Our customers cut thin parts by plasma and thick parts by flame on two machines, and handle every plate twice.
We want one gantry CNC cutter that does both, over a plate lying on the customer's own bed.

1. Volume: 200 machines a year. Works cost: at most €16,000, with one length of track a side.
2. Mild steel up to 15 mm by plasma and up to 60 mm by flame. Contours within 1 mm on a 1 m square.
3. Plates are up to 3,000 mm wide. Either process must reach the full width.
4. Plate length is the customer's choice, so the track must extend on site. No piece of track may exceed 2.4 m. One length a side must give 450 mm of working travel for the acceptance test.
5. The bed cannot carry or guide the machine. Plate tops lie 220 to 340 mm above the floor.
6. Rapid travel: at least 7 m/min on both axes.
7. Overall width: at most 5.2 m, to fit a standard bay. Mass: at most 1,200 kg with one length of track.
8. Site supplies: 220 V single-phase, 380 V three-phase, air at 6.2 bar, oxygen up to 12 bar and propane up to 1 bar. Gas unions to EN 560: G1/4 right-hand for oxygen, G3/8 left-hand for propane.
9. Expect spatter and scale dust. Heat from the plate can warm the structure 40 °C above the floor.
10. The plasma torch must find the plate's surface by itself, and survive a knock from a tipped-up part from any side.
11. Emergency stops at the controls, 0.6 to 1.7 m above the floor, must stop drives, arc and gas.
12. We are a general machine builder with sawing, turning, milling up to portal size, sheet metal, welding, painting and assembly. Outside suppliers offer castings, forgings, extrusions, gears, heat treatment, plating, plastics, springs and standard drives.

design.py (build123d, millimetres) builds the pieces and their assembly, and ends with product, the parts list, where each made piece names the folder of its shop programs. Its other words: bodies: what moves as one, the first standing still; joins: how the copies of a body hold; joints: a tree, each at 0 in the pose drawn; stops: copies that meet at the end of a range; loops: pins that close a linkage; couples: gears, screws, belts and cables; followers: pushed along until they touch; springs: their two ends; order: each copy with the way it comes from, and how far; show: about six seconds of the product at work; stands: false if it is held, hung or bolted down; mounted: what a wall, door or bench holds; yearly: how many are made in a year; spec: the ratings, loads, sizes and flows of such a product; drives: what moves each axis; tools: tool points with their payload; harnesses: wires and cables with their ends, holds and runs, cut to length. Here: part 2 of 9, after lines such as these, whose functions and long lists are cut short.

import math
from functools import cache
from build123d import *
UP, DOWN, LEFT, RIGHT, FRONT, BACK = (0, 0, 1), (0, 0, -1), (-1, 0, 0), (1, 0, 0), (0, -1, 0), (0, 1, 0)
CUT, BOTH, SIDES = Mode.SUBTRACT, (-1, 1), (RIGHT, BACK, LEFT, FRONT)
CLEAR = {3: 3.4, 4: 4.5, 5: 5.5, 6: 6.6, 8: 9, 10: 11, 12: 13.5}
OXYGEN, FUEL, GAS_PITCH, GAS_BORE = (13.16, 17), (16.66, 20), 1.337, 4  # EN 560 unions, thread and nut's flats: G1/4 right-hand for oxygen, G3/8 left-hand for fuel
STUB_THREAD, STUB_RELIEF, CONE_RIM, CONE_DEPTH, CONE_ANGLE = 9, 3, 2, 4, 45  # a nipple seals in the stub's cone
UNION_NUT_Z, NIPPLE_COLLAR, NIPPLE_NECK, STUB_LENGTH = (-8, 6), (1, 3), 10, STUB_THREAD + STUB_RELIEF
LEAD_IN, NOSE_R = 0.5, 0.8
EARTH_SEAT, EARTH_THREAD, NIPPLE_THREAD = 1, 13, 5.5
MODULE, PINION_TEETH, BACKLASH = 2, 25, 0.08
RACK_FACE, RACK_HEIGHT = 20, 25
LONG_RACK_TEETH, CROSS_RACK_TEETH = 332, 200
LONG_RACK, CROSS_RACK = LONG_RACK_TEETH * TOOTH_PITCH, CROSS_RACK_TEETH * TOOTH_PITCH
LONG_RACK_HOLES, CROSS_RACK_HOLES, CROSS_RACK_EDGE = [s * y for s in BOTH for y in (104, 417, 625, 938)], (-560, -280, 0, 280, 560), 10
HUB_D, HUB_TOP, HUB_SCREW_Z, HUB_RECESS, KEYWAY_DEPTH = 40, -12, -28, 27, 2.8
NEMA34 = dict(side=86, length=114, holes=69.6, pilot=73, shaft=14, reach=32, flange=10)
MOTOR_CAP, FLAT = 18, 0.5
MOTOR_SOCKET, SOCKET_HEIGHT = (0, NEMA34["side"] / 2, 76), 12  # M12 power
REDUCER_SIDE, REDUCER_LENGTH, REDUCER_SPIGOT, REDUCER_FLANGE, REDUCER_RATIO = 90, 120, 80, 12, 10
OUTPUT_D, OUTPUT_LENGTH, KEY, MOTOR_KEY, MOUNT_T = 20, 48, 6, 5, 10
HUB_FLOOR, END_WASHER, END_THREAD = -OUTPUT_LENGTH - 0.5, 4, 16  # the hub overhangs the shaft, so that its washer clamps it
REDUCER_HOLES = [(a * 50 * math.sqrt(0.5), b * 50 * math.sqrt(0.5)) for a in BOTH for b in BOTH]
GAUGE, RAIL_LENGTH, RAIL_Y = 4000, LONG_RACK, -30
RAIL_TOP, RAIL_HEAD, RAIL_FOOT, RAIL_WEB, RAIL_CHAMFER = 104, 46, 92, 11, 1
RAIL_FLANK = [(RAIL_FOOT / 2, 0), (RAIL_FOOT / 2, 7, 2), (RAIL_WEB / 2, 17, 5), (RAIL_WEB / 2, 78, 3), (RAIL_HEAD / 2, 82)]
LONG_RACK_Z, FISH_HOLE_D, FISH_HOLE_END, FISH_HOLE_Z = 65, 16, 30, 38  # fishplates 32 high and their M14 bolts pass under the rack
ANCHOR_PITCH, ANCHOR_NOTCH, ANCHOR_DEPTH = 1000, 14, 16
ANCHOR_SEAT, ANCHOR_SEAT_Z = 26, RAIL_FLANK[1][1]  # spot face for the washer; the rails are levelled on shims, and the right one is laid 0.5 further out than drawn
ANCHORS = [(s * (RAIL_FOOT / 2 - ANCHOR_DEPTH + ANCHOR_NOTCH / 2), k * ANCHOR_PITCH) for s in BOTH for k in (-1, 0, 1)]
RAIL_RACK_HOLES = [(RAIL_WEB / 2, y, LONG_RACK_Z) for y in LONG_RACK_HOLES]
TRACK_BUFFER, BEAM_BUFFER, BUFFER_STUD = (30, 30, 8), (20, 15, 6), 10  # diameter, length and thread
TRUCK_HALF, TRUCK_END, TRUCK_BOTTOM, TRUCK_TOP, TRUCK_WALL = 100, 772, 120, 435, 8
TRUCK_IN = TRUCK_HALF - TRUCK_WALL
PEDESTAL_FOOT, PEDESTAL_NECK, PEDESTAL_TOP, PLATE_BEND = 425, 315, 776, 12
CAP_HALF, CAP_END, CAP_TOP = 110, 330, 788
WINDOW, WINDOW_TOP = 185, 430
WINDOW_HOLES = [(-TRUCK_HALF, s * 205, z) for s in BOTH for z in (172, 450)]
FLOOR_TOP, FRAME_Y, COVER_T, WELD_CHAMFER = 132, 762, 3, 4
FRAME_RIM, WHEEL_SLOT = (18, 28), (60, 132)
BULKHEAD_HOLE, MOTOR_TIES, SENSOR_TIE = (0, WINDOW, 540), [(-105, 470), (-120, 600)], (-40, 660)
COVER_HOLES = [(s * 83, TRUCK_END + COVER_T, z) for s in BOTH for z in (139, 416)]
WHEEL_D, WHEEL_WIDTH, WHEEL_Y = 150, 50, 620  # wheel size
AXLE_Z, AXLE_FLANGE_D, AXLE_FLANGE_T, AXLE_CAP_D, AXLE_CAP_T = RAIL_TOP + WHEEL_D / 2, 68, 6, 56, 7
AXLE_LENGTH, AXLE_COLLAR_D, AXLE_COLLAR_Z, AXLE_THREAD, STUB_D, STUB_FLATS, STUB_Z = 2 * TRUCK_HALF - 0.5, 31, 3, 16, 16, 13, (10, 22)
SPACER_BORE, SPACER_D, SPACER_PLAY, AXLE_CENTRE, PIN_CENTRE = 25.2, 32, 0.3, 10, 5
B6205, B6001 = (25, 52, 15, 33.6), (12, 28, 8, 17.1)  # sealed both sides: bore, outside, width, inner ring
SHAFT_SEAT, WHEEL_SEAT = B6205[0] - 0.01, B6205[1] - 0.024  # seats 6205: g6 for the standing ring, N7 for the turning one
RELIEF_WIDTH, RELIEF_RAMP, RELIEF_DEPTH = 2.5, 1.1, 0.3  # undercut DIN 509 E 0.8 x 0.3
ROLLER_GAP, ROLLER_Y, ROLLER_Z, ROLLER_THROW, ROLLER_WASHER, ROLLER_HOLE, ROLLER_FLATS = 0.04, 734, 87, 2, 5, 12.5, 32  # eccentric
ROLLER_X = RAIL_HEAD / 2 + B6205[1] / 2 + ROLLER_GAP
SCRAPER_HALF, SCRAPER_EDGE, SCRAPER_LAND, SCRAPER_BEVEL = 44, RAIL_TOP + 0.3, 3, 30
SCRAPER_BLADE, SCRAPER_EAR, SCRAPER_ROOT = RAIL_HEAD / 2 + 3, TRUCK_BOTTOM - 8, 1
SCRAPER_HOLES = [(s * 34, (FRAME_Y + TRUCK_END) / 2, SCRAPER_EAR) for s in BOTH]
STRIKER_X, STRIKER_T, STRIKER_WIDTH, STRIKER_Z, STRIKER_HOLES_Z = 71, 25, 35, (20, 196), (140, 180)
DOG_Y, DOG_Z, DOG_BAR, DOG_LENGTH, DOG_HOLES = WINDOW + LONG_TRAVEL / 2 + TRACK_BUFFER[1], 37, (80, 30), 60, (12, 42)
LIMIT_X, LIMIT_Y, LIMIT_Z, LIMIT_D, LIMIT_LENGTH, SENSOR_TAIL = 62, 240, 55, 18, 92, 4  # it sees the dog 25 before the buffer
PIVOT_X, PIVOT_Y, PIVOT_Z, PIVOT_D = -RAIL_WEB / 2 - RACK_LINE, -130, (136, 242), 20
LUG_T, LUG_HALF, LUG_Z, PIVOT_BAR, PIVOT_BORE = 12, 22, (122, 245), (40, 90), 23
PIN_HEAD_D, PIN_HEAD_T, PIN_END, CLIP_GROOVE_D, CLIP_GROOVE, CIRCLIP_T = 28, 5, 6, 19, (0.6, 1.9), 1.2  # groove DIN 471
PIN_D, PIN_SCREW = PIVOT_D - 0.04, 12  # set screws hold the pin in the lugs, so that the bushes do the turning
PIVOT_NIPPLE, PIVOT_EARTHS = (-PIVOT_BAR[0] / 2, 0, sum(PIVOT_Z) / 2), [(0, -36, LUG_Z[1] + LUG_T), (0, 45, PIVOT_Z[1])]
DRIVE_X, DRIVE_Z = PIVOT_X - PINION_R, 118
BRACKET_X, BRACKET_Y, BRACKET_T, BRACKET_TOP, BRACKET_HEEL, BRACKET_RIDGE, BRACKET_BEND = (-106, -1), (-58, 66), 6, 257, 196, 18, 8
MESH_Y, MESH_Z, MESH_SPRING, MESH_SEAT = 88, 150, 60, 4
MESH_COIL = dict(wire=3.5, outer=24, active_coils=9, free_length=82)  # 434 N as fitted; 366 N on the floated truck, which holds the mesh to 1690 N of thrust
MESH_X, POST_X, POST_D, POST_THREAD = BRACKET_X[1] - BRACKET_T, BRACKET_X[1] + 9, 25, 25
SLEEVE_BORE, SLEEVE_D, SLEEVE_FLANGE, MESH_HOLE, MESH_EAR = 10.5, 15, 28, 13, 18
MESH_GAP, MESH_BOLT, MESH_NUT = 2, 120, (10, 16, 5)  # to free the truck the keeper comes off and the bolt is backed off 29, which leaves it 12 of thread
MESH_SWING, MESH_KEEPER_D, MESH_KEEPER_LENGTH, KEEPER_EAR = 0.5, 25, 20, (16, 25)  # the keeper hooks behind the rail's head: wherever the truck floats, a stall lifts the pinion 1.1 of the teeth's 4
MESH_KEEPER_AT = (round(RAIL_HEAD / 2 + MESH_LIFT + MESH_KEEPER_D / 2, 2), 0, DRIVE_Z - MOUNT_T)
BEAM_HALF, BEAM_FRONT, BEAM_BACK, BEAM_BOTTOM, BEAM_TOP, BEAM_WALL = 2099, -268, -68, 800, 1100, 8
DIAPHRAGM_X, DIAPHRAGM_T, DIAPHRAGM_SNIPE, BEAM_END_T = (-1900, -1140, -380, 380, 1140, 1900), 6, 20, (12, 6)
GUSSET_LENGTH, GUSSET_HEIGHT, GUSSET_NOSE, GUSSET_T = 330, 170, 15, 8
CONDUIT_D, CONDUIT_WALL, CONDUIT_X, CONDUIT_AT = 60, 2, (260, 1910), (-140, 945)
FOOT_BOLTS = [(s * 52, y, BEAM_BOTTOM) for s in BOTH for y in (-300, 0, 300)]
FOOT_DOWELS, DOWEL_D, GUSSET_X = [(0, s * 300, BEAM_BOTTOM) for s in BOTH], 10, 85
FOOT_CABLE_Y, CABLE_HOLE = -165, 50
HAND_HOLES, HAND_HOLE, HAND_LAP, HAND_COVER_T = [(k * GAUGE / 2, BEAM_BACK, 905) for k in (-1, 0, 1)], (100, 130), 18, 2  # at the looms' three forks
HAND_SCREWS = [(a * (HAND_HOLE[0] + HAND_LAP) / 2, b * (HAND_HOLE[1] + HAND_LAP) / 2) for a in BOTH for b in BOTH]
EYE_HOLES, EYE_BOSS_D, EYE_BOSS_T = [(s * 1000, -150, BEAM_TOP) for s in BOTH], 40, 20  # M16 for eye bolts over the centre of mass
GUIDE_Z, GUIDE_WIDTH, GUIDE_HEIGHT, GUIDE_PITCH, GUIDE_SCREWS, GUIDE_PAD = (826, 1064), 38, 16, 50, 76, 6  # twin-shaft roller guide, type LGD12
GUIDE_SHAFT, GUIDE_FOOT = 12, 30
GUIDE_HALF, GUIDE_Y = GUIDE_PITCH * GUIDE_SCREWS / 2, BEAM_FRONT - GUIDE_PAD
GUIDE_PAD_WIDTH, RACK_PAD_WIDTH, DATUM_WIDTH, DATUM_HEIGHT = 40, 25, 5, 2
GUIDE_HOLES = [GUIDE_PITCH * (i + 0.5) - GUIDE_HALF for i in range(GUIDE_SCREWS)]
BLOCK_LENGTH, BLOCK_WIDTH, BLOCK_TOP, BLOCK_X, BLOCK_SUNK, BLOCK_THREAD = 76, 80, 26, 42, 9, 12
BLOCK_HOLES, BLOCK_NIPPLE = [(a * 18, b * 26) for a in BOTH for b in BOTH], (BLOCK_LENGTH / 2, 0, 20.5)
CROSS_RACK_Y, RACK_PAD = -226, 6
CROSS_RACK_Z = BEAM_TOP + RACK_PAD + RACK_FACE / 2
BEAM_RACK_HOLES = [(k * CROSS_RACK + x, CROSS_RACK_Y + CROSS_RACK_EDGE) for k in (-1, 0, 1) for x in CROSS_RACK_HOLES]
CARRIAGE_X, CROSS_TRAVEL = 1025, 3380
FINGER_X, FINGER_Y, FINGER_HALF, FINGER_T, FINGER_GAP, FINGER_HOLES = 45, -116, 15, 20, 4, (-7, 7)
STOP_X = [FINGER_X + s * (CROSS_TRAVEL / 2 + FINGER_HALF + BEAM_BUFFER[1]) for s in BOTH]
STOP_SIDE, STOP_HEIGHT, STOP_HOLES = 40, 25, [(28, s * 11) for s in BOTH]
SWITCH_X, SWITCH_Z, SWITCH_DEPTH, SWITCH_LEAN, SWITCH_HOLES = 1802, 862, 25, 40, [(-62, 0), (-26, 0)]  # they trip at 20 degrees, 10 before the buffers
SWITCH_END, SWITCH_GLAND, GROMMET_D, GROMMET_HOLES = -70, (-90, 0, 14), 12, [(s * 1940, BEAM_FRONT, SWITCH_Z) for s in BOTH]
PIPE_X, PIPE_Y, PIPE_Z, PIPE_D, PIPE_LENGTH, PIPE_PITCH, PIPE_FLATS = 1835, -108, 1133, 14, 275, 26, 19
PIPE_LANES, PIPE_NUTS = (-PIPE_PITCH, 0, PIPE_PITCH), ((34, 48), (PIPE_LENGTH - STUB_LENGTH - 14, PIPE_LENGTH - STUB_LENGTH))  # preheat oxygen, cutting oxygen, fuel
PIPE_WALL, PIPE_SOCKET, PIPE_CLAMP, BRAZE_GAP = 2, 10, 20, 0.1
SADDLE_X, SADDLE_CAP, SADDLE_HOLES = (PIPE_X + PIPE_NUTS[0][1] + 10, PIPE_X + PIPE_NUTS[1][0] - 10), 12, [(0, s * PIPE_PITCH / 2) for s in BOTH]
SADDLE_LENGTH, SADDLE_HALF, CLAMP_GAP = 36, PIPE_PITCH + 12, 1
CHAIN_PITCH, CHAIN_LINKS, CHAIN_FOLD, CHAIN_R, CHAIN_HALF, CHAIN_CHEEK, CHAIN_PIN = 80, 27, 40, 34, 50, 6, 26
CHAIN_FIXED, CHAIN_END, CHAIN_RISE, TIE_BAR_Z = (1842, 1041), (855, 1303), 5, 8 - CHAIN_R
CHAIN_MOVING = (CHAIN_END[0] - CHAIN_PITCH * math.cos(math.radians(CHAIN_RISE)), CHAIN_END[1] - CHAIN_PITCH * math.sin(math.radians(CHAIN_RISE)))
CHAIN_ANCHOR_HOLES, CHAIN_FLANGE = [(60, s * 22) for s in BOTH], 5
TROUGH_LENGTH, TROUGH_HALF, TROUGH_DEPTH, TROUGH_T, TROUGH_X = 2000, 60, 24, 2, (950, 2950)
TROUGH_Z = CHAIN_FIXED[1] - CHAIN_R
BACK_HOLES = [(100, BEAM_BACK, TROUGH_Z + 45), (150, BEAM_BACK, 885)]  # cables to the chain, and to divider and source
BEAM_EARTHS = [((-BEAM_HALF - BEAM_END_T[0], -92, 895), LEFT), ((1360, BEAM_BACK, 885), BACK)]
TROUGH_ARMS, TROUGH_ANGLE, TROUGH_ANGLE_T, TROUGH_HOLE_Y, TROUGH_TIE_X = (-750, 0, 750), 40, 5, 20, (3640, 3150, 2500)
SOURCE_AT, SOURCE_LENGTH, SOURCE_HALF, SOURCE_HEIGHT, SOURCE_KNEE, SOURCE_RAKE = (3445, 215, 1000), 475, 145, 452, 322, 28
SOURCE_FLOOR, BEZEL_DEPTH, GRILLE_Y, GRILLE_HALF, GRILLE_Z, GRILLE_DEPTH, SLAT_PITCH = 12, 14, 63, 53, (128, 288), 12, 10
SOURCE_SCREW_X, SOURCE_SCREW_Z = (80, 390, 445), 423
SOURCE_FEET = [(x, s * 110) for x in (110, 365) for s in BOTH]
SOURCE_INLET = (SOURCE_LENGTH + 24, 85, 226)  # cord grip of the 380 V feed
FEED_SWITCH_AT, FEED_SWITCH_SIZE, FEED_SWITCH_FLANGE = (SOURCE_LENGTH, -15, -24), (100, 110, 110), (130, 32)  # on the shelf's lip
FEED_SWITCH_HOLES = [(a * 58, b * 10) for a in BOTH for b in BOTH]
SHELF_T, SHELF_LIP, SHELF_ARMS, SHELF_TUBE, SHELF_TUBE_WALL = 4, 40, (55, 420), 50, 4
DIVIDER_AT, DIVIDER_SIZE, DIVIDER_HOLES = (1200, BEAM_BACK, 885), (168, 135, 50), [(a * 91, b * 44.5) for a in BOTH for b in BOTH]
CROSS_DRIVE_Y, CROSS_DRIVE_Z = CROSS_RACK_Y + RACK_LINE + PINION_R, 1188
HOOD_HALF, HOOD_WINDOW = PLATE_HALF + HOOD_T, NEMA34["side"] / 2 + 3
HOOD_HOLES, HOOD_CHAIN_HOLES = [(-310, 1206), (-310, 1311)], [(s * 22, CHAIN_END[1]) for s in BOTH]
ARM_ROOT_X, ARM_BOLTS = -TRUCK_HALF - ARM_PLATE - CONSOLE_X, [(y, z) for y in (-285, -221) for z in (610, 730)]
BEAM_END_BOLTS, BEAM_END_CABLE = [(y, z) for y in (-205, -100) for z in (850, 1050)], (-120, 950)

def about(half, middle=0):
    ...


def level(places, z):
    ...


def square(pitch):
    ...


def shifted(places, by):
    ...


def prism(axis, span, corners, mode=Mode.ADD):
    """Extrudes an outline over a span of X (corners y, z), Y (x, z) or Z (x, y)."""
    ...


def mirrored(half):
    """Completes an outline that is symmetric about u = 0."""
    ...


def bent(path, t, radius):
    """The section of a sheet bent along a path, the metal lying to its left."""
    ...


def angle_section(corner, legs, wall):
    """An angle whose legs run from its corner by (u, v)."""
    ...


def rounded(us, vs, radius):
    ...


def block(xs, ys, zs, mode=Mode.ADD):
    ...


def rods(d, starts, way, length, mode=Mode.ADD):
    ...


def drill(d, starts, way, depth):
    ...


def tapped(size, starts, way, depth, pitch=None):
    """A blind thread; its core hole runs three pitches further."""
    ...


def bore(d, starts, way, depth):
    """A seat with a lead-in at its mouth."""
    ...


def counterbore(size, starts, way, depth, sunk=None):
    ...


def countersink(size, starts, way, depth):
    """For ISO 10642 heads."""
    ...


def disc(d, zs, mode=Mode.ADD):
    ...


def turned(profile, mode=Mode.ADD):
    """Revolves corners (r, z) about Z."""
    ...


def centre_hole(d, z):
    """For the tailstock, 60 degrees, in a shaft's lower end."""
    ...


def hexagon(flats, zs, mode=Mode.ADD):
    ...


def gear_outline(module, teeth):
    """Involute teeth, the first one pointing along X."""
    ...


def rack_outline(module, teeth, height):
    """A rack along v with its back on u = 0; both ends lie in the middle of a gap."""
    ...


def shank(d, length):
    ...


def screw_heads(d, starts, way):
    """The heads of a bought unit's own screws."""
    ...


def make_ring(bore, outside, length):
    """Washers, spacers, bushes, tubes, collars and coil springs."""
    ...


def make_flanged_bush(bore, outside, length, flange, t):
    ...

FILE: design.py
@cache
def make_grease_nipple():
    with BuildPart() as nipple:
        hexagon(7, (0, 3))
        turned([(0, 3), (2.4, 3), (2.4, 5.5), (3.25, 7, 1), (2, 9.5), (0, 9.5)])
        shank(6, NIPPLE_THREAD)
        disc(2, (-NIPPLE_THREAD, 8), CUT)
    return nipple.part


def make_o_ring(bore, cord):
    with BuildPart() as ring:
        Torus((bore + cord) / 2, cord / 2)
    return ring.part


@cache
def make_inner_ring(size):
    bore, _, width, shoulder = size
    return make_ring(bore, shoulder, width)


@cache
def make_outer_ring(size):
    """With its balls and seals, which stand back from the faces."""
    _, outside, width, shoulder = size
    lip, rim, r = shoulder / 2 + 0.05, outside / 2 - 0.2 * width, outside / 2
    with BuildPart() as ring:
        turned([(lip, 0.3), (rim, 0.3), (rim, 0), (r, 0), (r, width), (rim, width), (rim, width - 0.3), (lip, width - 0.3)])
    return ring.part


def make_buffer(d, length, thread):
    with BuildPart() as buffer:
        turned([(0, 0), (d / 2, 0), (d / 2, length, 2), (0, length)])
        shank(thread, BUFFER_STUD)
    return buffer.part


def make_barrel_sensor(d, length):
    """Inductive switch, its face on z = 0."""
    with BuildPart() as sensor:
        disc(d, (0, length))
        disc(0.6 * d, (length, length + SENSOR_TAIL))
    return sensor.part


@cache
def make_gland():
    with BuildPart() as gland:
        turned([(4.5, -8), (8, -8), (8, 5.5), (10.6, 5.5), (10.6, 19), (7.6, 25), (4.5, 25)])
        hexagon(19, (0, 3.5))
        disc(9, (-8, 25), CUT)
    return gland.part


# ---------------------------------------------------------------- motors, reducers, pinions


def motor_section(side, holes):
    """A square with its corners scooped out for the screws."""
    half, notch = side / 2, holes / 2 - 5
    return mirrored([(notch, -half), (notch, -notch, 4), (half, -notch), (half, notch), (notch, notch, 4), (notch, half)])


def make_motor_case(side, length, holes, pilot, shaft, reach, flange, cap=0):
    with BuildPart() as case:
        prism("Z", (0, flange), rounded(about(side / 2), about(side / 2), 5))
        prism("Z", (flange, length - cap), motor_section(side, holes))
        disc(pilot - 0.04, (-1.6, 0))
        disc(shaft + 0.1, (-1.6, length / 2), CUT)
        drill(5.5 if side > 60 else 5, level(square(holes), 0), UP, flange)
    return case.part


def make_travel_motor_case():
    with BuildPart() as case:
        add(make_motor_case(**NEMA34, cap=MOTOR_CAP))
        rods(17, [MOTOR_SOCKET], BACK, 3)
        rods(12, [MOTOR_SOCKET], BACK, SOCKET_HEIGHT)
    return case.part


def make_motor_cap():
    length = NEMA34["length"]
    with BuildPart() as cap:
        prism("Z", (length - MOTOR_CAP, length), motor_section(NEMA34["side"], NEMA34["holes"]))
        disc(30, (length - 2, length), CUT)
    return cap.part


def make_motor_shaft(length, shaft, reach, key=0, **_):
    """With a key, or else a flat."""
    with BuildPart() as rotor:
        disc(shaft, (-reach, length / 2 - 0.1))
        if key:
            block((0, shaft / 2 + 2), about(key / 2), (2 - reach, -6))
        else:
            block(about(shaft), (-shaft, FLAT - shaft / 2), (-reach, -5), CUT)
    return rotor.part


def make_reducer_case():
    adapter, spigot = REDUCER_LENGTH - 45, REDUCER_SPIGOT / 2 - 0.02
    with BuildPart() as case:
        prism("Z", (0, REDUCER_FLANGE), rounded(about(REDUCER_SIDE / 2), about(REDUCER_SIDE / 2), 8))
        turned([(0, 0), (0, -8), (spigot - 1, -8), (spigot, -7), (spigot, 0)])
        disc(REDUCER_SIDE - 1, (REDUCER_FLANGE, adapter))
        prism("Z", (adapter, REDUCER_LENGTH), rounded(about(NEMA34["side"] / 2), about(NEMA34["side"] / 2), 5))
        disc(NEMA34["pilot"], (REDUCER_LENGTH - 3, REDUCER_LENGTH), CUT)
        disc(30.1, (-8, REDUCER_LENGTH), CUT)
        drill(CLEAR[6], level(REDUCER_HOLES, 0), UP, REDUCER_FLANGE)
        drill(5, level(square(NEMA34["holes"]), REDUCER_LENGTH), DOWN, 14)
    return case.part


def make_reducer_input():
    bore = (REDUCER_LENGTH - NEMA34["reach"], REDUCER_LENGTH)
    with BuildPart() as hub:
        disc(30, (56, REDUCER_LENGTH - 5))
        disc(NEMA34["shaft"], bore, CUT)
        block((0, NEMA34["shaft"] / 2 + 2.3), about(MOTOR_KEY / 2), bore, CUT)
    return hub.part


def make_reducer_output():
    with BuildPart() as output:
        disc(30, (HUB_TOP, 55.5))
        disc(OUTPUT_D - 0.01, (-OUTPUT_LENGTH, HUB_TOP))
        block((0, OUTPUT_D / 2 + 2.5), about(KEY / 2 - 0.01), (3 - OUTPUT_LENGTH, HUB_TOP - 3))
        drill(6, [(0, 0, -OUTPUT_LENGTH)], UP, END_THREAD)
    return output.part


def make_pinion(drop):
    """Keyed hub 20; drop is from the reducer's face to the middle of the teeth."""
    (bottom, top), r = about(RACK_FACE / 2, -drop), HUB_D / 2
    with BuildPart() as pinion:
        extrude(Pos(0, 0, bottom) * gear_outline(MODULE, PINION_TEETH), RACK_FACE, dir=UP)
        turned([(0, bottom), (r + 2, bottom), (r + 2, top), (r, top, NOSE_R), (r, HUB_TOP - 1), (r - 1, HUB_TOP), (0, HUB_TOP)])
        bore(OUTPUT_D, [(0, 0, HUB_TOP)], DOWN, drop)
        disc(HUB_RECESS, (bottom, HUB_FLOOR), CUT)
        block((0, OUTPUT_D / 2 + KEYWAY_DEPTH), about(KEY / 2), (bottom, HUB_TOP), CUT)
        drill(6, [(0, 0, HUB_SCREW_Z)], LEFT, r)
    return pinion.part


def make_long_pinion():
    return make_pinion(DRIVE_Z - LONG_RACK_Z)


def make_cross_pinion():
    return make_pinion(CROSS_DRIVE_Z - CROSS_RACK_Z)


def make_pinion_washer():
    return make_spacer(CLEAR[6], HUB_RECESS - 1, END_WASHER)


# ---------------------------------------------------------------- track


def make_rail():
    """The fishplate holes also take the lifting shackles."""
    web, head = RAIL_WEB / 2, RAIL_HEAD / 2
    with BuildPart() as rail:
        prism("Y", about(RAIL_LENGTH / 2), mirrored(RAIL_FLANK + [(head, RAIL_TOP - RAIL_CHAMFER), (head - RAIL_CHAMFER, RAIL_TOP)]))
        drill(CLEAR[8], RAIL_RACK_HOLES, LEFT, RAIL_WEB)
        drill(FISH_HOLE_D, [(web, s * (RAIL_LENGTH / 2 - FISH_HOLE_END), FISH_HOLE_Z) for s in BOTH], LEFT, RAIL_WEB)
        drill(CLEAR[8], [(web, s * (DOG_Y + y), DOG_Z) for s in BOTH for y in DOG_HOLES], LEFT, RAIL_WEB)
        drill(6, [(web, 0, DOG_Z)], LEFT, RAIL_WEB)  # earth point
        with BuildSketch():  # notches for M12 anchors
            with GridLocations(RAIL_FOOT, ANCHOR_PITCH, 2, 3):
                SlotOverall(2 * ANCHOR_DEPTH, ANCHOR_NOTCH)
        extrude(amount=15, mode=CUT)
        drill(ANCHOR_SEAT, level(ANCHORS, ANCHOR_SEAT_Z), UP, 15)
    return rail.part


def make_long_rack():
    with BuildPart() as rack:
        prism("Z", about(RACK_FACE / 2), rack_outline(MODULE, LONG_RACK_TEETH, RACK_HEIGHT))
        tapped(8, [(0, y, 0) for y in LONG_RACK_HOLES], RIGHT, 11)
    return rack.part


def make_stop_dog():
    with BuildPart() as dog:
        block((0, DOG_BAR[0]), (0, DOG_LENGTH), about(DOG_BAR[1] / 2))
        tapped(8, [(0, y, 0) for y in DOG_HOLES], RIGHT, 12)
        tapped(8, [(STRIKER_X - RAIL_WEB / 2, 0, 0)], BACK, 12)
    return dog.part


# ---------------------------------------------------------------- trucks


def truck_side(span):
    prism("X", span, mirrored([(TRUCK_END, TRUCK_BOTTOM), (TRUCK_END, TRUCK_TOP), (PEDESTAL_FOOT, TRUCK_TOP, PLATE_BEND), (PEDESTAL_NECK, PEDESTAL_TOP)]))
    drill(B6205[0], [(span[0], s * WHEEL_Y, AXLE_Z) for s in BOTH], RIGHT, TRUCK_WALL)


def make_truck_outer_side():
    span = (-TRUCK_HALF, -TRUCK_IN)
    with BuildPart() as side:
        truck_side(span)
        prism("X", span, mirrored([(WINDOW, TRUCK_BOTTOM), (WINDOW, WINDOW_TOP, 8)]), CUT)
        drill(8, WINDOW_HOLES + [(-TRUCK_HALF, y, z) for y, z in ARM_BOLTS], RIGHT, TRUCK_WALL)
    return side.part


def make_truck_inner_side():
    with BuildPart() as side:
        truck_side((TRUCK_IN, TRUCK_HALF))
    return side.part


def make_truck_deck():
    with BuildPart() as deck:
        prism("X", about(TRUCK_IN), bent([(FRAME_Y, TRUCK_TOP), (PEDESTAL_FOOT, TRUCK_TOP), (PEDESTAL_NECK, PEDESTAL_TOP)], TRUCK_WALL, PLATE_BEND))
    return deck.part


def make_truck_floor():
    zs, t = (TRUCK_BOTTOM, FLOOR_TOP), FLOOR_TOP - TRUCK_BOTTOM
    with BuildPart() as floor:
        block(about(TRUCK_IN), (WINDOW + TRUCK_WALL, FRAME_Y), zs)
        prism("Z", zs, rounded(about(WHEEL_SLOT[0] / 2), about(WHEEL_SLOT[1] / 2, WHEEL_Y), 6), CUT)
        drill(12, [(s * ROLLER_X, ROLLER_Y + ROLLER_THROW, FLOOR_TOP) for s in BOTH], DOWN, t)
        drill(LIMIT_D, [(s * LIMIT_X, LIMIT_Y, FLOOR_TOP) for s in BOTH], DOWN, t)  # sensor M18x1
    return floor.part


def make_truck_end_frame():
    ys = (FRAME_Y, TRUCK_END)
    with BuildPart() as frame:
        block(about(TRUCK_IN), ys, (TRUCK_BOTTOM, TRUCK_TOP))
        chamfer(frame.edges().filter_by(Axis.Z).group_by(Axis.Y)[-1], WELD_CHAMFER)  # the seams under the cover are dressed flush
        prism("Y", ys, rounded(about(TRUCK_IN - FRAME_RIM[0]), (TRUCK_BOTTOM + FRAME_RIM[1], TRUCK_TOP - FRAME_RIM[1]), 10), CUT)
        drill(6, COVER_HOLES, FRONT, 20)
        tapped(4, level(SCRAPER_HOLES, TRUCK_BOTTOM), UP, 10)
    return frame.part


def make_truck_bulkhead():
    with BuildPart() as bulkhead:
        block(about(TRUCK_IN), (WINDOW, WINDOW + TRUCK_WALL), (TRUCK_BOTTOM, PEDESTAL_TOP))
        drill(8, [(s * STRIKER_X, WINDOW, z) for s in BOTH for z in STRIKER_HOLES_Z], BACK, TRUCK_WALL)
        drill(CABLE_HOLE, [BULKHEAD_HOLE], BACK, TRUCK_WALL)
    return bulkhead.part


def make_truck_cap():
    """Its corner holes take the eye bolts by which the truck is lifted."""
    t = CAP_TOP - PEDESTAL_TOP
    with BuildPart() as cap:
        prism("Z", (PEDESTAL_TOP, CAP_TOP), rounded(about(CAP_HALF), about(CAP_END), 4))
        drill(12, level(FOOT_BOLTS, CAP_TOP), DOWN, t)
        drill(DOWEL_D, level(FOOT_DOWELS, CAP_TOP), DOWN, t)
        drill(CABLE_HOLE + 14, [(0, s * FOOT_CABLE_Y, CAP_TOP) for s in BOTH], DOWN, t)
    return cap.part


def make_end_cover():
    with BuildPart() as cover:
        prism("Y", (TRUCK_END, TRUCK_END + COVER_T), rounded(about(TRUCK_HALF), (TRUCK_BOTTOM, TRUCK_TOP), 3))
        drill(CLEAR[6], COVER_HOLES, FRONT, COVER_T)
    return cover.part


def make_wheel():
    r, half, seat = WHEEL_D / 2, WHEEL_WIDTH / 2, WHEEL_SEAT / 2
    floor = half - B6205[2]
    relief = [(seat + RELIEF_DEPTH, floor, NOSE_R), (seat + RELIEF_DEPTH, floor + RELIEF_WIDTH - RELIEF_RAMP, NOSE_R), (seat, floor + RELIEF_WIDTH)]
    side = [(seat - 3, floor), *relief, (seat, half - LEAD_IN), (seat + LEAD_IN, half), (r - 2, half), (r, half - 2)]
    with BuildPart() as wheel:
        turned(side + [(u, -v, *radius) for u, v, *radius in reversed(side)])
    return wheel.part


def make_axle():
    """The truck's outer face is z = 0; a spanner holds the stub while the cap is tightened."""
    r, end, collar, stub, top = SHAFT_SEAT / 2, -AXLE_LENGTH, AXLE_COLLAR_D / 2, STUB_D / 2, STUB_Z[1]
    with BuildPart() as axle:
        turned([(0, end), (r - 1, end), (r, end + 2), (r, AXLE_COLLAR_Z), (collar, AXLE_COLLAR_Z), (collar, AXLE_FLANGE_T), (stub, AXLE_FLANGE_T), (stub, top - 1), (stub - 1, top), (0, top)])
        for s in BOTH:
            block(about(stub), (s * STUB_FLATS / 2, s * STUB_D), STUB_Z, CUT)
        tapped(8, [(0, 0, end)], UP, AXLE_THREAD)
        centre_hole(AXLE_CENTRE, end)
    return axle.part


def make_axle_flange():
    r, hole, recess = AXLE_FLANGE_D / 2, SPACER_BORE / 2, AXLE_COLLAR_D / 2 + 0.5
    with BuildPart() as flange:
        turned([(hole, 0), (r, 0), (r, AXLE_FLANGE_T - 1), (r - 1, AXLE_FLANGE_T), (recess, AXLE_FLANGE_T), (recess, AXLE_COLLAR_Z), (hole + LEAD_IN, AXLE_COLLAR_Z), (hole, AXLE_COLLAR_Z - LEAD_IN)])
    return flange.part


def make_axle_cap():
    r = AXLE_CAP_D / 2
    with BuildPart() as cap:
        turned([(0, 0), (r, 0), (r, AXLE_CAP_T - 2), (r - 2, AXLE_CAP_T), (0, AXLE_CAP_T)])
        countersink(8, [(0, 0, AXLE_CAP_T)], DOWN, AXLE_CAP_T)
    return cap.part


def make_spacer(hole, outside, length):
    with BuildPart() as spacer:
        add(make_ring(hole, outside, length))
        chamfer(spacer.edges().filter_by(GeomType.CIRCLE).group_by(SortBy.RADIUS)[-1], 0.3)
    return spacer.part


def make_axle_spacer():
    return make_spacer(SPACER_BORE, SPACER_D, TRUCK_IN - WHEEL_WIDTH / 2 - SPACER_PLAY)


def make_bearing_spacer():
    return make_spacer(SPACER_BORE, SPACER_D, WHEEL_WIDTH - 2 * B6205[2])


def make_roller_eccentric():
    """The bearing stands on z = 0; the bolt's hole is off centre, so that turning the hexagon sets the roller to the rail."""
    top, shoulder, r, collar = TRUCK_BOTTOM - ROLLER_Z, B6205[2], SHAFT_SEAT / 2, ROLLER_FLATS / 2 - 0.5
    with BuildPart() as eccentric:
        turned([(0, 0), (r - 0.5, 0), (r, 1), (r, shoulder - 2), (r - 0.4, shoulder - 2), (r - 0.4, shoulder), (collar, shoulder), (collar, shoulder + 2), (0, shoulder + 2)])
        hexagon(ROLLER_FLATS, (shoulder + 2, top))
        drill(ROLLER_HOLE, [(0, ROLLER_THROW, 0)], UP, top)
    return eccentric.part


def make_roller_washer():
    return make_spacer(ROLLER_HOLE, 29.5, ROLLER_WASHER)


def make_rail_scraper():
    land = TRUCK_END - SCRAPER_LAND
    heel = SCRAPER_EDGE + (land - FRAME_Y) * math.tan(math.radians(SCRAPER_BEVEL))
    with BuildPart() as scraper:
        prism("X", about(SCRAPER_HALF), [(FRAME_Y, heel), (land, SCRAPER_EDGE), (TRUCK_END, SCRAPER_EDGE), (TRUCK_END, TRUCK_BOTTOM), (FRAME_Y, TRUCK_BOTTOM)])
        prism("Y", (FRAME_Y, TRUCK_END), mirrored([(SCRAPER_BLADE, SCRAPER_EDGE), (SCRAPER_BLADE, SCRAPER_EAR, SCRAPER_ROOT), (SCRAPER_HALF, SCRAPER_EAR), (SCRAPER_HALF, TRUCK_BOTTOM)]), Mode.INTERSECT)
        drill(CLEAR[4], SCRAPER_HOLES, UP, TRUCK_BOTTOM - SCRAPER_EAR)
    return scraper.part


def make_striker():
    with BuildPart() as striker:
        block(about(STRIKER_WIDTH / 2), (WINDOW - STRIKER_T, WINDOW), STRIKER_Z)
        drill(CLEAR[8], [(0, WINDOW, z) for z in STRIKER_HOLES_Z], FRONT, STRIKER_T)
    return striker.part


def make_pivot_lug():
    root = -WINDOW - PIVOT_Y
    with BuildPart() as lug:
        prism("Z", (0, LUG_T), mirrored([(LUG_HALF, root), (LUG_HALF, LUG_HALF, 20)]))
        disc(PIVOT_D, (0, LUG_T), CUT)
        drill(6, level(PIVOT_EARTHS[:1], 0), UP, LUG_T)
        drill(6, [(-LUG_HALF, 0, LUG_T / 2)], RIGHT, LUG_HALF)
    return lug.part


def make_pivot_block():
    root = BRACKET_Y[0] - PIVOT_Y
    with BuildPart() as pivot:
        block(about(PIVOT_BAR[0] / 2), (root - PIVOT_BAR[1], root), PIVOT_Z)
        for z, way in zip(PIVOT_Z, (UP, DOWN)):
            bore(PIVOT_BORE, [(0, 0, z)], way, PIVOT_Z[1] - PIVOT_Z[0])
        drill(6, [PIVOT_NIPPLE], RIGHT, PIVOT_BAR[0] / 2)
        tapped(6, PIVOT_EARTHS[1:], DOWN, EARTH_THREAD)
    return pivot.part


def make_pivot_pin():
    r, grip = PIN_D / 2, LUG_Z[1] + LUG_T - LUG_Z[0]
    end, head, root, (near, far) = -grip - PIN_END, PIN_HEAD_D / 2, CLIP_GROOVE_D / 2, (-grip - z for z in CLIP_GROOVE)
    groove, neck = [(r, far), (root, far), (root, near), (r, near)], [(r, -2), (r - 0.4, -2), (r - 0.4, 0)]
    with BuildPart() as pin:
        turned([(0, PIN_HEAD_T), (0, end), (r - 1, end), (r, end + 1), *groove, *neck, (head, 0), (head, PIN_HEAD_T - 1), (head - 1, PIN_HEAD_T)])
        centre_hole(PIN_CENTRE, end)
    return pin.part


def make_drive_base():
    """Its ear reaches over the rail and carries the keeper."""
    zs, corner = (DRIVE_Z - MOUNT_T, DRIVE_Z), BRACKET_T + BRACKET_BEND
    (x0, x1), (y0, y1), tip, half = BRACKET_X, BRACKET_Y, MESH_KEEPER_AT[0] + KEEPER_EAR[0], KEEPER_EAR[1]
    with BuildPart() as base:  # planetary square 90 mount
        prism("Z", zs, [(x0, y0, corner), (x1, y0), (x1, -half, 6), (tip, -half, 12), (tip, half, 12), (x1, half, 6), (x1, y1), (x0, y1)])
        drill(REDUCER_SPIGOT, [(DRIVE_X, 0, DRIVE_Z)], DOWN, MOUNT_T)
        countersink(6, level(shifted(REDUCER_HOLES, (DRIVE_X, 0)), zs[0]), UP, MOUNT_T)
        drill(10, [MESH_KEEPER_AT], UP, MOUNT_T)
    return base.part


def make_mesh_keeper():
    return make_spacer(CLEAR[10], MESH_KEEPER_D, MESH_KEEPER_LENGTH)


def make_drive_cheek():
    x0, (y0, y1) = BRACKET_X[0], BRACKET_Y
    with BuildPart() as cheek:
        prism("Z", (DRIVE_Z, BRACKET_TOP), bent([(x0, y1), (x0, y0), (MESH_X, y0)], BRACKET_T, BRACKET_BEND))
        prism("X", BRACKET_X, [(y0 + BRACKET_RIDGE, BRACKET_TOP), (y1, BRACKET_HEEL), (y1, BRACKET_TOP)], CUT)
    return cheek.part


def make_spring_cheek():
    y0, y1, ear = *BRACKET_Y, MESH_Y + MESH_EAR
    with BuildPart() as cheek:
        prism("X", (MESH_X, BRACKET_X[1]), [(y0, DRIVE_Z), (ear, DRIVE_Z, 5), (ear, BRACKET_HEEL, 5), (y1, BRACKET_HEEL, 10), (y0 + BRACKET_RIDGE, BRACKET_TOP), (y0, BRACKET_TOP)])
        drill(MESH_HOLE, [(MESH_X, MESH_Y, MESH_Z)], RIGHT, BRACKET_T)
    return cheek.part


def make_spring_post():
    length = TRUCK_IN - POST_X
    with BuildPart() as post:
        disc(POST_D, (0, length))
        disc(10, (0, length), CUT)
        disc(CLEAR[10], (0, length - POST_THREAD), CUT)  # room for the bolt beyond the thread
    return post.part


def make_spring_guide():
    """Seats and guides a mesh spring; on the cross drive its sleeve ends the swing."""
    return make_flanged_bush(SLEEVE_BORE, SLEEVE_D, MESH_SPRING - MESH_GAP, SLEEVE_FLANGE, MESH_SEAT)


def make_coil(length, wire, outer, **_):
    return make_ring(outer - 2 * wire, outer, length)


def make_mesh_spring():
    return make_coil(MESH_SPRING, **MESH_COIL)


# ---------------------------------------------------------------- beam


def make_beam_channel():
    back = BEAM_BACK - BEAM_WALL
    with BuildPart() as channel:
        prism("X", about(BEAM_HALF), bent([(back, BEAM_TOP), (BEAM_FRONT, BEAM_TOP), (BEAM_FRONT, BEAM_BOTTOM), (back, BEAM_BOTTOM)], BEAM_WALL, PLATE_BEND))
        drill(6, [(x, BEAM_FRONT, z) for z in GUIDE_Z for x in GUIDE_HOLES], BACK, BEAM_WALL)
        stops = [(x + s * u, FINGER_Y + v) for s, x in zip(BOTH, STOP_X) for u, v in STOP_HOLES]
        drill(6, level(BEAM_RACK_HOLES + stops, BEAM_TOP), DOWN, BEAM_WALL)
        drill(5, [(x, PIPE_Y + y, BEAM_TOP) for x in SADDLE_X for _, y in SADDLE_HOLES], DOWN, BEAM_WALL)
        drill(16, EYE_HOLES, DOWN, BEAM_WALL)
        drill(CABLE_HOLE, [(s * GAUGE / 2, FOOT_CABLE_Y, BEAM_BOTTOM) for s in BOTH], UP, BEAM_WALL)
        drill(4, [(s * (SWITCH_X - u), BEAM_FRONT, SWITCH_Z) for s in BOTH for u, _ in SWITCH_HOLES], BACK, BEAM_WALL)
        drill(GROMMET_D, GROMMET_HOLES, BACK, BEAM_WALL)
    return channel.part


def make_beam_back():
    x, y, z = DIVIDER_AT
    with BuildPart() as back:
        block(about(BEAM_HALF), (BEAM_BACK - BEAM_WALL, BEAM_BACK), (BEAM_BOTTOM, BEAM_TOP))
        drill(4, [(x + u, y, z + v) for u, v in DIVIDER_HOLES], FRONT, BEAM_WALL)
        drill(CABLE_HOLE, BACK_HOLES, FRONT, BEAM_WALL)
        for x, y, z in HAND_HOLES:
            prism("Y", (y - BEAM_WALL, y), rounded(about(HAND_HOLE[0] / 2, x), about(HAND_HOLE[1] / 2, z), 25), CUT)
            drill(4, [(x + u, y, z + v) for u, v in HAND_SCREWS], FRONT, BEAM_WALL)
        drill(6, [BEAM_EARTHS[1][0]], FRONT, BEAM_WALL)
    return back.part


def make_hand_hole_cover():
    with BuildPart() as cover:
        prism("Z", (0, HAND_COVER_T), rounded(*[about(side / 2 + HAND_LAP) for side in HAND_HOLE], 6))
        drill(CLEAR[4], level(HAND_SCREWS, 0), UP, HAND_COVER_T)
    return cover.part


def make_beam_rib():
    front, back, bottom, top, snipe = BEAM_FRONT + BEAM_WALL, BEAM_BACK - BEAM_WALL, BEAM_BOTTOM + BEAM_WALL, BEAM_TOP - BEAM_WALL, DIAPHRAGM_SNIPE
    with BuildPart() as diaphragm:
        prism("X", about(DIAPHRAGM_T / 2), [(back, bottom), (back, top), (front + snipe, top), (front, top - snipe), (front, bottom + snipe), (front + snipe, bottom)])
        drill(CONDUIT_D + 0.4, [(-DIAPHRAGM_T / 2, *CONDUIT_AT)], RIGHT, DIAPHRAGM_T)
    return diaphragm.part


def make_beam_conduit():
    """Leads the cables past three ribs, so that they can be drawn through the closed beam."""
    return make_ring(CONDUIT_D - 2 * CONDUIT_WALL, CONDUIT_D, CONDUIT_X[1] - CONDUIT_X[0])


def beam_end(span):
    corner = PLATE_BEND + BEAM_WALL
    prism("X", span, [(BEAM_FRONT, BEAM_BOTTOM, corner), (BEAM_BACK, BEAM_BOTTOM), (BEAM_BACK, BEAM_TOP), (BEAM_FRONT, BEAM_TOP, corner)])


def make_beam_left_end():
    t = BEAM_END_T[0]
    with BuildPart() as end:
        beam_end((-t, 0))
        drill(8, [(0, y, z) for y, z in BEAM_END_BOLTS], LEFT, t)
        drill(6, [(0, *BEAM_EARTHS[0][0][1:])], LEFT, t)
        drill(CABLE_HOLE, [(0, *BEAM_END_CABLE)], LEFT, t)
    return end.part


def make_beam_right_end():
    with BuildPart() as end:
        beam_end((0, BEAM_END_T[1]))
    return end.part


def make_beam_foot():
    t = BEAM_BOTTOM - CAP_TOP
    with BuildPart() as foot:
        prism("Z", (CAP_TOP, BEAM_BOTTOM), rounded(about(BEAM_HALF - GAUGE / 2), about(CAP_END - 10), 4))
        drill(CLEAR[12], FOOT_BOLTS, DOWN, t)
        drill(DOWEL_D, FOOT_DOWELS, DOWN, t)
        drill(CABLE_HOLE, [(0, FOOT_CABLE_Y, BEAM_BOTTOM)], DOWN, t)
    return foot.part


def make_foot_gusset():
    with BuildPart() as gusset:
        prism("X", about(GUSSET_T / 2), [(0, 0), (GUSSET_LENGTH, 0), (GUSSET_LENGTH, GUSSET_NOSE), (GUSSET_NOSE, GUSSET_HEIGHT), (0, GUSSET_HEIGHT)])
    return gusset.part


def make_lifting_boss():
    return make_ring(16, EYE_BOSS_D, EYE_BOSS_T)


def pad_section(edge, seat, width, t):
    """A pad with a raised datum edge beside its seat."""
    return shifted([(-DATUM_WIDTH, -t), (width - DATUM_WIDTH, -t), (width - DATUM_WIDTH, 0), (0, 0), (0, DATUM_HEIGHT), (-DATUM_WIDTH, DATUM_HEIGHT)], (edge, seat))


def make_guide_pad():
    with BuildPart() as pad:
        prism("X", about(GUIDE_HALF), pad_section(-GUIDE_FOOT / 2, 0, GUIDE_PAD_WIDTH, GUIDE_PAD))
        drill(6, [(x, 0, 0) for x in GUIDE_HOLES], DOWN, GUIDE_PAD)
    return pad.part


def make_rack_pad():
    with BuildPart() as pad:
        prism("X", about(1.5 * CROSS_RACK), pad_section(CROSS_RACK_Y, BEAM_TOP + RACK_PAD, RACK_PAD_WIDTH, RACK_PAD))
        drill(6, level(BEAM_RACK_HOLES, BEAM_TOP), UP, RACK_PAD)
    return pad.part

def guide_profile(half_length, play=0.0, mode=Mode.ADD):
    """An aluminium carrier with a hardened shaft rolled into each flank."""
    block(about(half_length), about(GUIDE_FOOT / 2 + play), (0, GUIDE_HEIGHT + play), mode)
    rods(GUIDE_SHAFT + 2 * play, [(-half_length, y, GUIDE_HEIGHT / 2) for y in about((GUIDE_WIDTH - GUIDE_SHAFT) / 2)], RIGHT, 2 * half_length, mode)


def make_guide_rail():
    with BuildPart() as rail:
        guide_profile(GUIDE_HALF)
        counterbore(6, [(x, 0, GUIDE_HEIGHT) for x in GUIDE_HOLES], DOWN, GUIDE_HEIGHT)
    return rail.part


def make_guide_block():
    """Its nipple feeds the felt wipers on the shafts."""
    with BuildPart() as runner:
        block(about(BLOCK_LENGTH / 2 - 11), about(BLOCK_WIDTH / 2), (3, BLOCK_TOP))
        block(about(BLOCK_LENGTH / 2), about(BLOCK_WIDTH / 2 - 7), (3, BLOCK_TOP - 1))  # end caps with wipers
        guide_profile(BLOCK_LENGTH / 2, 0.04, CUT)
        drill(6, level(BLOCK_HOLES, BLOCK_TOP), DOWN, BLOCK_THREAD)
        drill(6, [BLOCK_NIPPLE], LEFT, NIPPLE_THREAD + 2)
        drill(2, shifted([BLOCK_NIPPLE], (-NIPPLE_THREAD - 1.5, 0, 0)), DOWN, BLOCK_TOP - GUIDE_HEIGHT)
    return runner.part


def make_cross_rack():
    with BuildPart() as rack:
        prism("Z", about(RACK_FACE / 2), rack_outline(MODULE, CROSS_RACK_TEETH, RACK_HEIGHT))
        counterbore(6, [(CROSS_RACK_EDGE, y, RACK_FACE / 2) for y in CROSS_RACK_HOLES], DOWN, RACK_FACE)
    return rack.part


def make_stop_block():
    with BuildPart() as stop:
        block((0, STOP_SIDE), about(STOP_SIDE / 2), (0, STOP_HEIGHT))
        counterbore(6, level(STOP_HOLES, STOP_HEIGHT), DOWN, STOP_HEIGHT)
        tapped(6, [(0, 0, STOP_HEIGHT / 2)], RIGHT, 12)
    return stop.part


def make_limit_switch():
    """The lever's pivot is the Z axis."""
    with BuildPart() as switch:
        prism("Z", (0, SWITCH_DEPTH), rounded((SWITCH_END, -16), about(14), 3))
        block((-16, 10), about(10), (2, SWITCH_DEPTH))
        block((-55, -33), about(10), (SWITCH_DEPTH, SWITCH_DEPTH + 1))
        disc(6.1, (8, SWITCH_DEPTH), CUT)
        counterbore(4, level(SWITCH_HOLES, SWITCH_DEPTH), DOWN, SWITCH_DEPTH)
    return switch.part


def make_switch_gland():
    length = SWITCH_END - SWITCH_GLAND[0]
    with BuildPart() as gland:
        hexagon(19, (0, 4))
        turned([(0, 4), (8, 4), (8, 6), (9.5, 6), (9.5, length - 5), (6, length), (0, length)])
    return gland.part


def make_limit_lever():
    with BuildPart() as lever:
        disc(6, (8.1, SWITCH_DEPTH + 1))
        disc(16, (SWITCH_DEPTH + 0.1, SWITCH_DEPTH + 11))
        block((-42, 68), about(4), (SWITCH_DEPTH + 6, SWITCH_DEPTH + 9))
        rods(18, [(66, 0, SWITCH_DEPTH + 9)], UP, 8)
    return lever.part


def make_gas_pipe():
    with BuildPart() as pipe:
        for d, mode in ((PIPE_D, Mode.ADD), (PIPE_D - 2 * PIPE_WALL, CUT)):
            disc(d, (PIPE_NUTS[0][1] - PIPE_SOCKET, PIPE_NUTS[1][0] + PIPE_SOCKET), mode)
    return pipe.part


def cone_seat(union):
    """Radii of its mouth and its throat."""
    mouth = union[0] / 2 - CONE_RIM
    return mouth, round(mouth - CONE_DEPTH * math.tan(math.radians(CONE_ANGLE / 2)), 1)


def union_stub(union, top):
    """The male half of a union, its mouth at top."""
    r, (mouth, throat), foot, run_out = union[0] / 2, cone_seat(union), top - STUB_LENGTH, top - STUB_THREAD
    turned([(throat, foot), (r - 1, foot), (r - 1, run_out), (r, run_out), (r, top - 1), (r - 1, top), (mouth, top), (throat, top - CONE_DEPTH)])


def make_pipe_inlet(union=OXYGEN):
    """A union stub with a socket for the pipe; the outlet is the same piece."""
    start = PIPE_NUTS[1][0]
    with BuildPart() as inlet:
        hexagon(PIPE_FLATS, PIPE_NUTS[1])
        disc(2 * cone_seat(union)[1], PIPE_NUTS[1], CUT)
        union_stub(union, PIPE_LENGTH)
        disc(PIPE_D + BRAZE_GAP, (start, start + PIPE_SOCKET), CUT)
    return inlet.part


def make_fuel_inlet():
    return make_pipe_inlet(FUEL)


def pipe_clamp(zs):
    block(about(PIPE_CLAMP / 2), about(SADDLE_HALF), zs)
    drill(PIPE_D, [(-PIPE_CLAMP / 2, y, 0) for y in PIPE_LANES], RIGHT, PIPE_CLAMP)
    drill(CLEAR[5], level(SADDLE_HOLES, zs[0]), UP, zs[1] - zs[0])


def make_pipe_saddle():
    with BuildPart() as saddle:
        block(about(SADDLE_LENGTH / 2), about(SADDLE_HALF), (BEAM_TOP - PIPE_Z, -PIPE_FLATS / 2))  # its ledges keep the pipes' hexagons from turning
        pipe_clamp((BEAM_TOP - PIPE_Z, -CLAMP_GAP / 2))
    return saddle.part


def make_pipe_cap():
    with BuildPart() as cap:
        pipe_clamp((CLAMP_GAP / 2, SADDLE_CAP))
    return cap.part


# ---------------------------------------------------------------- trough and cable chain


def make_trough_arm():
    """An angle along Z from the beam's back; the trough lies on y = 0."""
    with BuildPart() as arm:
        prism("Z", (0, TROUGH_HALF - BEAM_BACK), angle_section((0, 0), (TROUGH_ANGLE, TROUGH_ANGLE), TROUGH_ANGLE_T))
        drill(5, [(TROUGH_ANGLE / 2, 0, s * TROUGH_HOLE_Y - BEAM_BACK) for s in BOTH], BACK, TROUGH_ANGLE_T)
    return arm.part


def make_trough():
    bottom, top = TROUGH_Z - TROUGH_T, TROUGH_Z + TROUGH_DEPTH
    holes = [(x, s * TROUGH_HOLE_Y) for x in TROUGH_ARMS for s in BOTH] + shifted(CHAIN_ANCHOR_HOLES, (CHAIN_FIXED[0] - TROUGH_X[0], 0))
    with BuildPart() as trough:
        prism("X", about(TROUGH_LENGTH / 2), bent([(-TROUGH_HALF, top), (-TROUGH_HALF, bottom), (TROUGH_HALF, bottom), (TROUGH_HALF, top)], TROUGH_T, TROUGH_T))
        drill(CLEAR[5], level(holes, bottom), UP, TROUGH_T)
    return trough.part


def chain_cheeks(x, to, outer):
    """A pair of round-ended cheeks about the pin at x; their shoulders end the fold."""
    way, fold = math.copysign(CHAIN_R, to - x), math.radians(CHAIN_FOLD + 0.5)
    shoulder = [(to, CHAIN_R), (x + way * math.tan(fold / 2), CHAIN_R), (x + way * math.sin(fold), CHAIN_R * math.cos(fold))]
    inside, middle = CHAIN_HALF - 2 * CHAIN_CHEEK, CHAIN_HALF - CHAIN_CHEEK
    own, other = ((middle + 0.1, CHAIN_HALF), (inside, middle + 0.1)) if outer else ((inside, middle - 0.1), (middle - 0.1, CHAIN_HALF))
    for s in BOTH:
        prism("Y", sorted((s * inside, s * CHAIN_HALF)), shoulder + [(u, -v) for u, v in reversed(shoulder)])
        drill(2 * CHAIN_R + 1, [(x, s * other[0], 0)], (0, s, 0), other[1] - other[0])
        block((x, to), (s * own[0], s * own[1]), about(CHAIN_R))
        rods(2 * CHAIN_R, [(x, s * own[0], 0)], (0, s, 0), own[1] - own[0])
    drill(CHAIN_PIN if outer else CHAIN_PIN + 0.3, [(x, -CHAIN_HALF, 0)], BACK, 2 * CHAIN_HALF)


def tie_bar():
    """A tongue with a slot each side of the bar that the hoses are tied to, level with the cross bars."""
    zs = (TIE_BAR_Z - 4, TIE_BAR_Z)
    block(about(4, CHAIN_PITCH / 2), about(CHAIN_HALF - 2 * CHAIN_CHEEK), zs)
    block((-14, CHAIN_PITCH / 2), about(30), zs)
    for s in BOTH:
        block(about(5), (s * 6, s * 24), zs, CUT)


def make_chain_link(last=False):
    """The last link is open at the top, where the hoses leave."""
    with BuildPart() as link:
        chain_cheeks(0, CHAIN_PITCH / 2, True)
        chain_cheeks(CHAIN_PITCH, CHAIN_PITCH / 2, False)
        if last:
            tie_bar()
        else:
            for s in BOTH:
                block(about(12, CHAIN_PITCH / 2 + 7), about(CHAIN_HALF - 2 * CHAIN_CHEEK), (s * (CHAIN_R - 8), s * (CHAIN_R - 3.5)))
    return link.part


def make_chain_anchor():
    with BuildPart() as anchor:
        chain_cheeks(0, CHAIN_PITCH, False)
        tie_bar()
        block((50, CHAIN_PITCH), about(CHAIN_HALF), (-CHAIN_R, CHAIN_FLANGE - CHAIN_R))
        drill(CLEAR[5], level(CHAIN_ANCHOR_HOLES, -CHAIN_R), UP, CHAIN_FLANGE)
    return anchor.part


def make_chain_end():
    wall = CARRIAGE_X - HOOD_HALF - CHAIN_END[0]
    with BuildPart() as end:
        chain_cheeks(0, wall, True)
        block((wall - CHAIN_FLANGE, wall), about(CHAIN_HALF), (-CHAIN_R, 12))
        drill(CLEAR[5], [(wall, y, 0) for y, _ in HOOD_CHAIN_HOLES], LEFT, CHAIN_FLANGE)
    return end.part


def chain_pins(headings):
    pins = [CHAIN_FIXED]
    for heading in map(math.radians, headings):
        pins.append((pins[-1][0] + CHAIN_PITCH * math.cos(heading), pins[-1][1] + CHAIN_PITCH * math.sin(heading)))
    return pins


def chain_headings(cross):
    """Each link's direction with the carriage moved by cross: flat in the trough, round the bend, then straight up to the hood."""
    lying, slope = CHAIN_LINKS / 2, 5
    for _ in range(200):
        headings = [max(slope, min(180, 180 - CHAIN_FOLD * (k - lying))) for k in range(CHAIN_LINKS)]
        x, z = chain_pins(headings)[-1]
        lying += (x - CHAIN_MOVING[0] - cross) / (3 * CHAIN_PITCH)
        slope += math.degrees((CHAIN_MOVING[1] - z) / (CHAIN_PITCH * (CHAIN_LINKS - lying)))
    return headings


# ---------------------------------------------------------------- plasma source


def make_shelf_arm():
    ys, zs = (BEAM_BACK - SOURCE_AT[1], SOURCE_HALF), (-SHELF_T - SHELF_TUBE, -SHELF_T)
    with BuildPart() as arm:
        prism("Y", ys, rounded(about(SHELF_TUBE / 2), zs, 6))
        prism("Y", ys, rounded(about(SHELF_TUBE / 2 - SHELF_TUBE_WALL), (zs[0] + SHELF_TUBE_WALL, zs[1] - SHELF_TUBE_WALL), 2), CUT)
    return arm.part


def make_shelf():
    with BuildPart() as shelf:
        prism("Y", about(SOURCE_HALF), bent([(SOURCE_LENGTH, -SHELF_LIP), (SOURCE_LENGTH, 0), (0, 0), (0, -SHELF_LIP)], SHELF_T, SHELF_T))
        drill(CLEAR[8], level(SOURCE_FEET, 0), DOWN, SHELF_T)
        drill(4, sideways(shifted(FEED_SWITCH_HOLES, FEED_SWITCH_AT[1:]), FEED_SWITCH_AT[0]), LEFT, SHELF_T)
    return shelf.part


def source_front(x):
    return [(x + 8, SOURCE_FLOOR), (x, SOURCE_KNEE), (x + SOURCE_RAKE, SOURCE_HEIGHT)]


def make_source_case():
    with BuildPart() as case:
        prism("Y", about(SOURCE_HALF), source_front(BEZEL_DEPTH) + [(SOURCE_LENGTH, SOURCE_HEIGHT), (SOURCE_LENGTH, SOURCE_FLOOR)])
        fillet(case.edges().filter_by(Axis.X).group_by(Axis.Z)[-1], 8)
        for s in BOTH:  # sunken band between lid and side panel, and the lid's screws
            block((0, SOURCE_LENGTH), (s * (SOURCE_HALF - 1), s * SOURCE_HALF), (274, 298), CUT)
            screw_heads(5, [(x, s * SOURCE_HALF, SOURCE_SCREW_Z) for x in SOURCE_SCREW_X], (0, s, 0))
        rods(36, level(SOURCE_FEET, 0), UP, SOURCE_FLOOR)
        drill(8, level(SOURCE_FEET, 0), UP, 16)
        rods(28, [SOURCE_INLET], LEFT, SOURCE_INLET[0] - SOURCE_LENGTH)
    return case.part
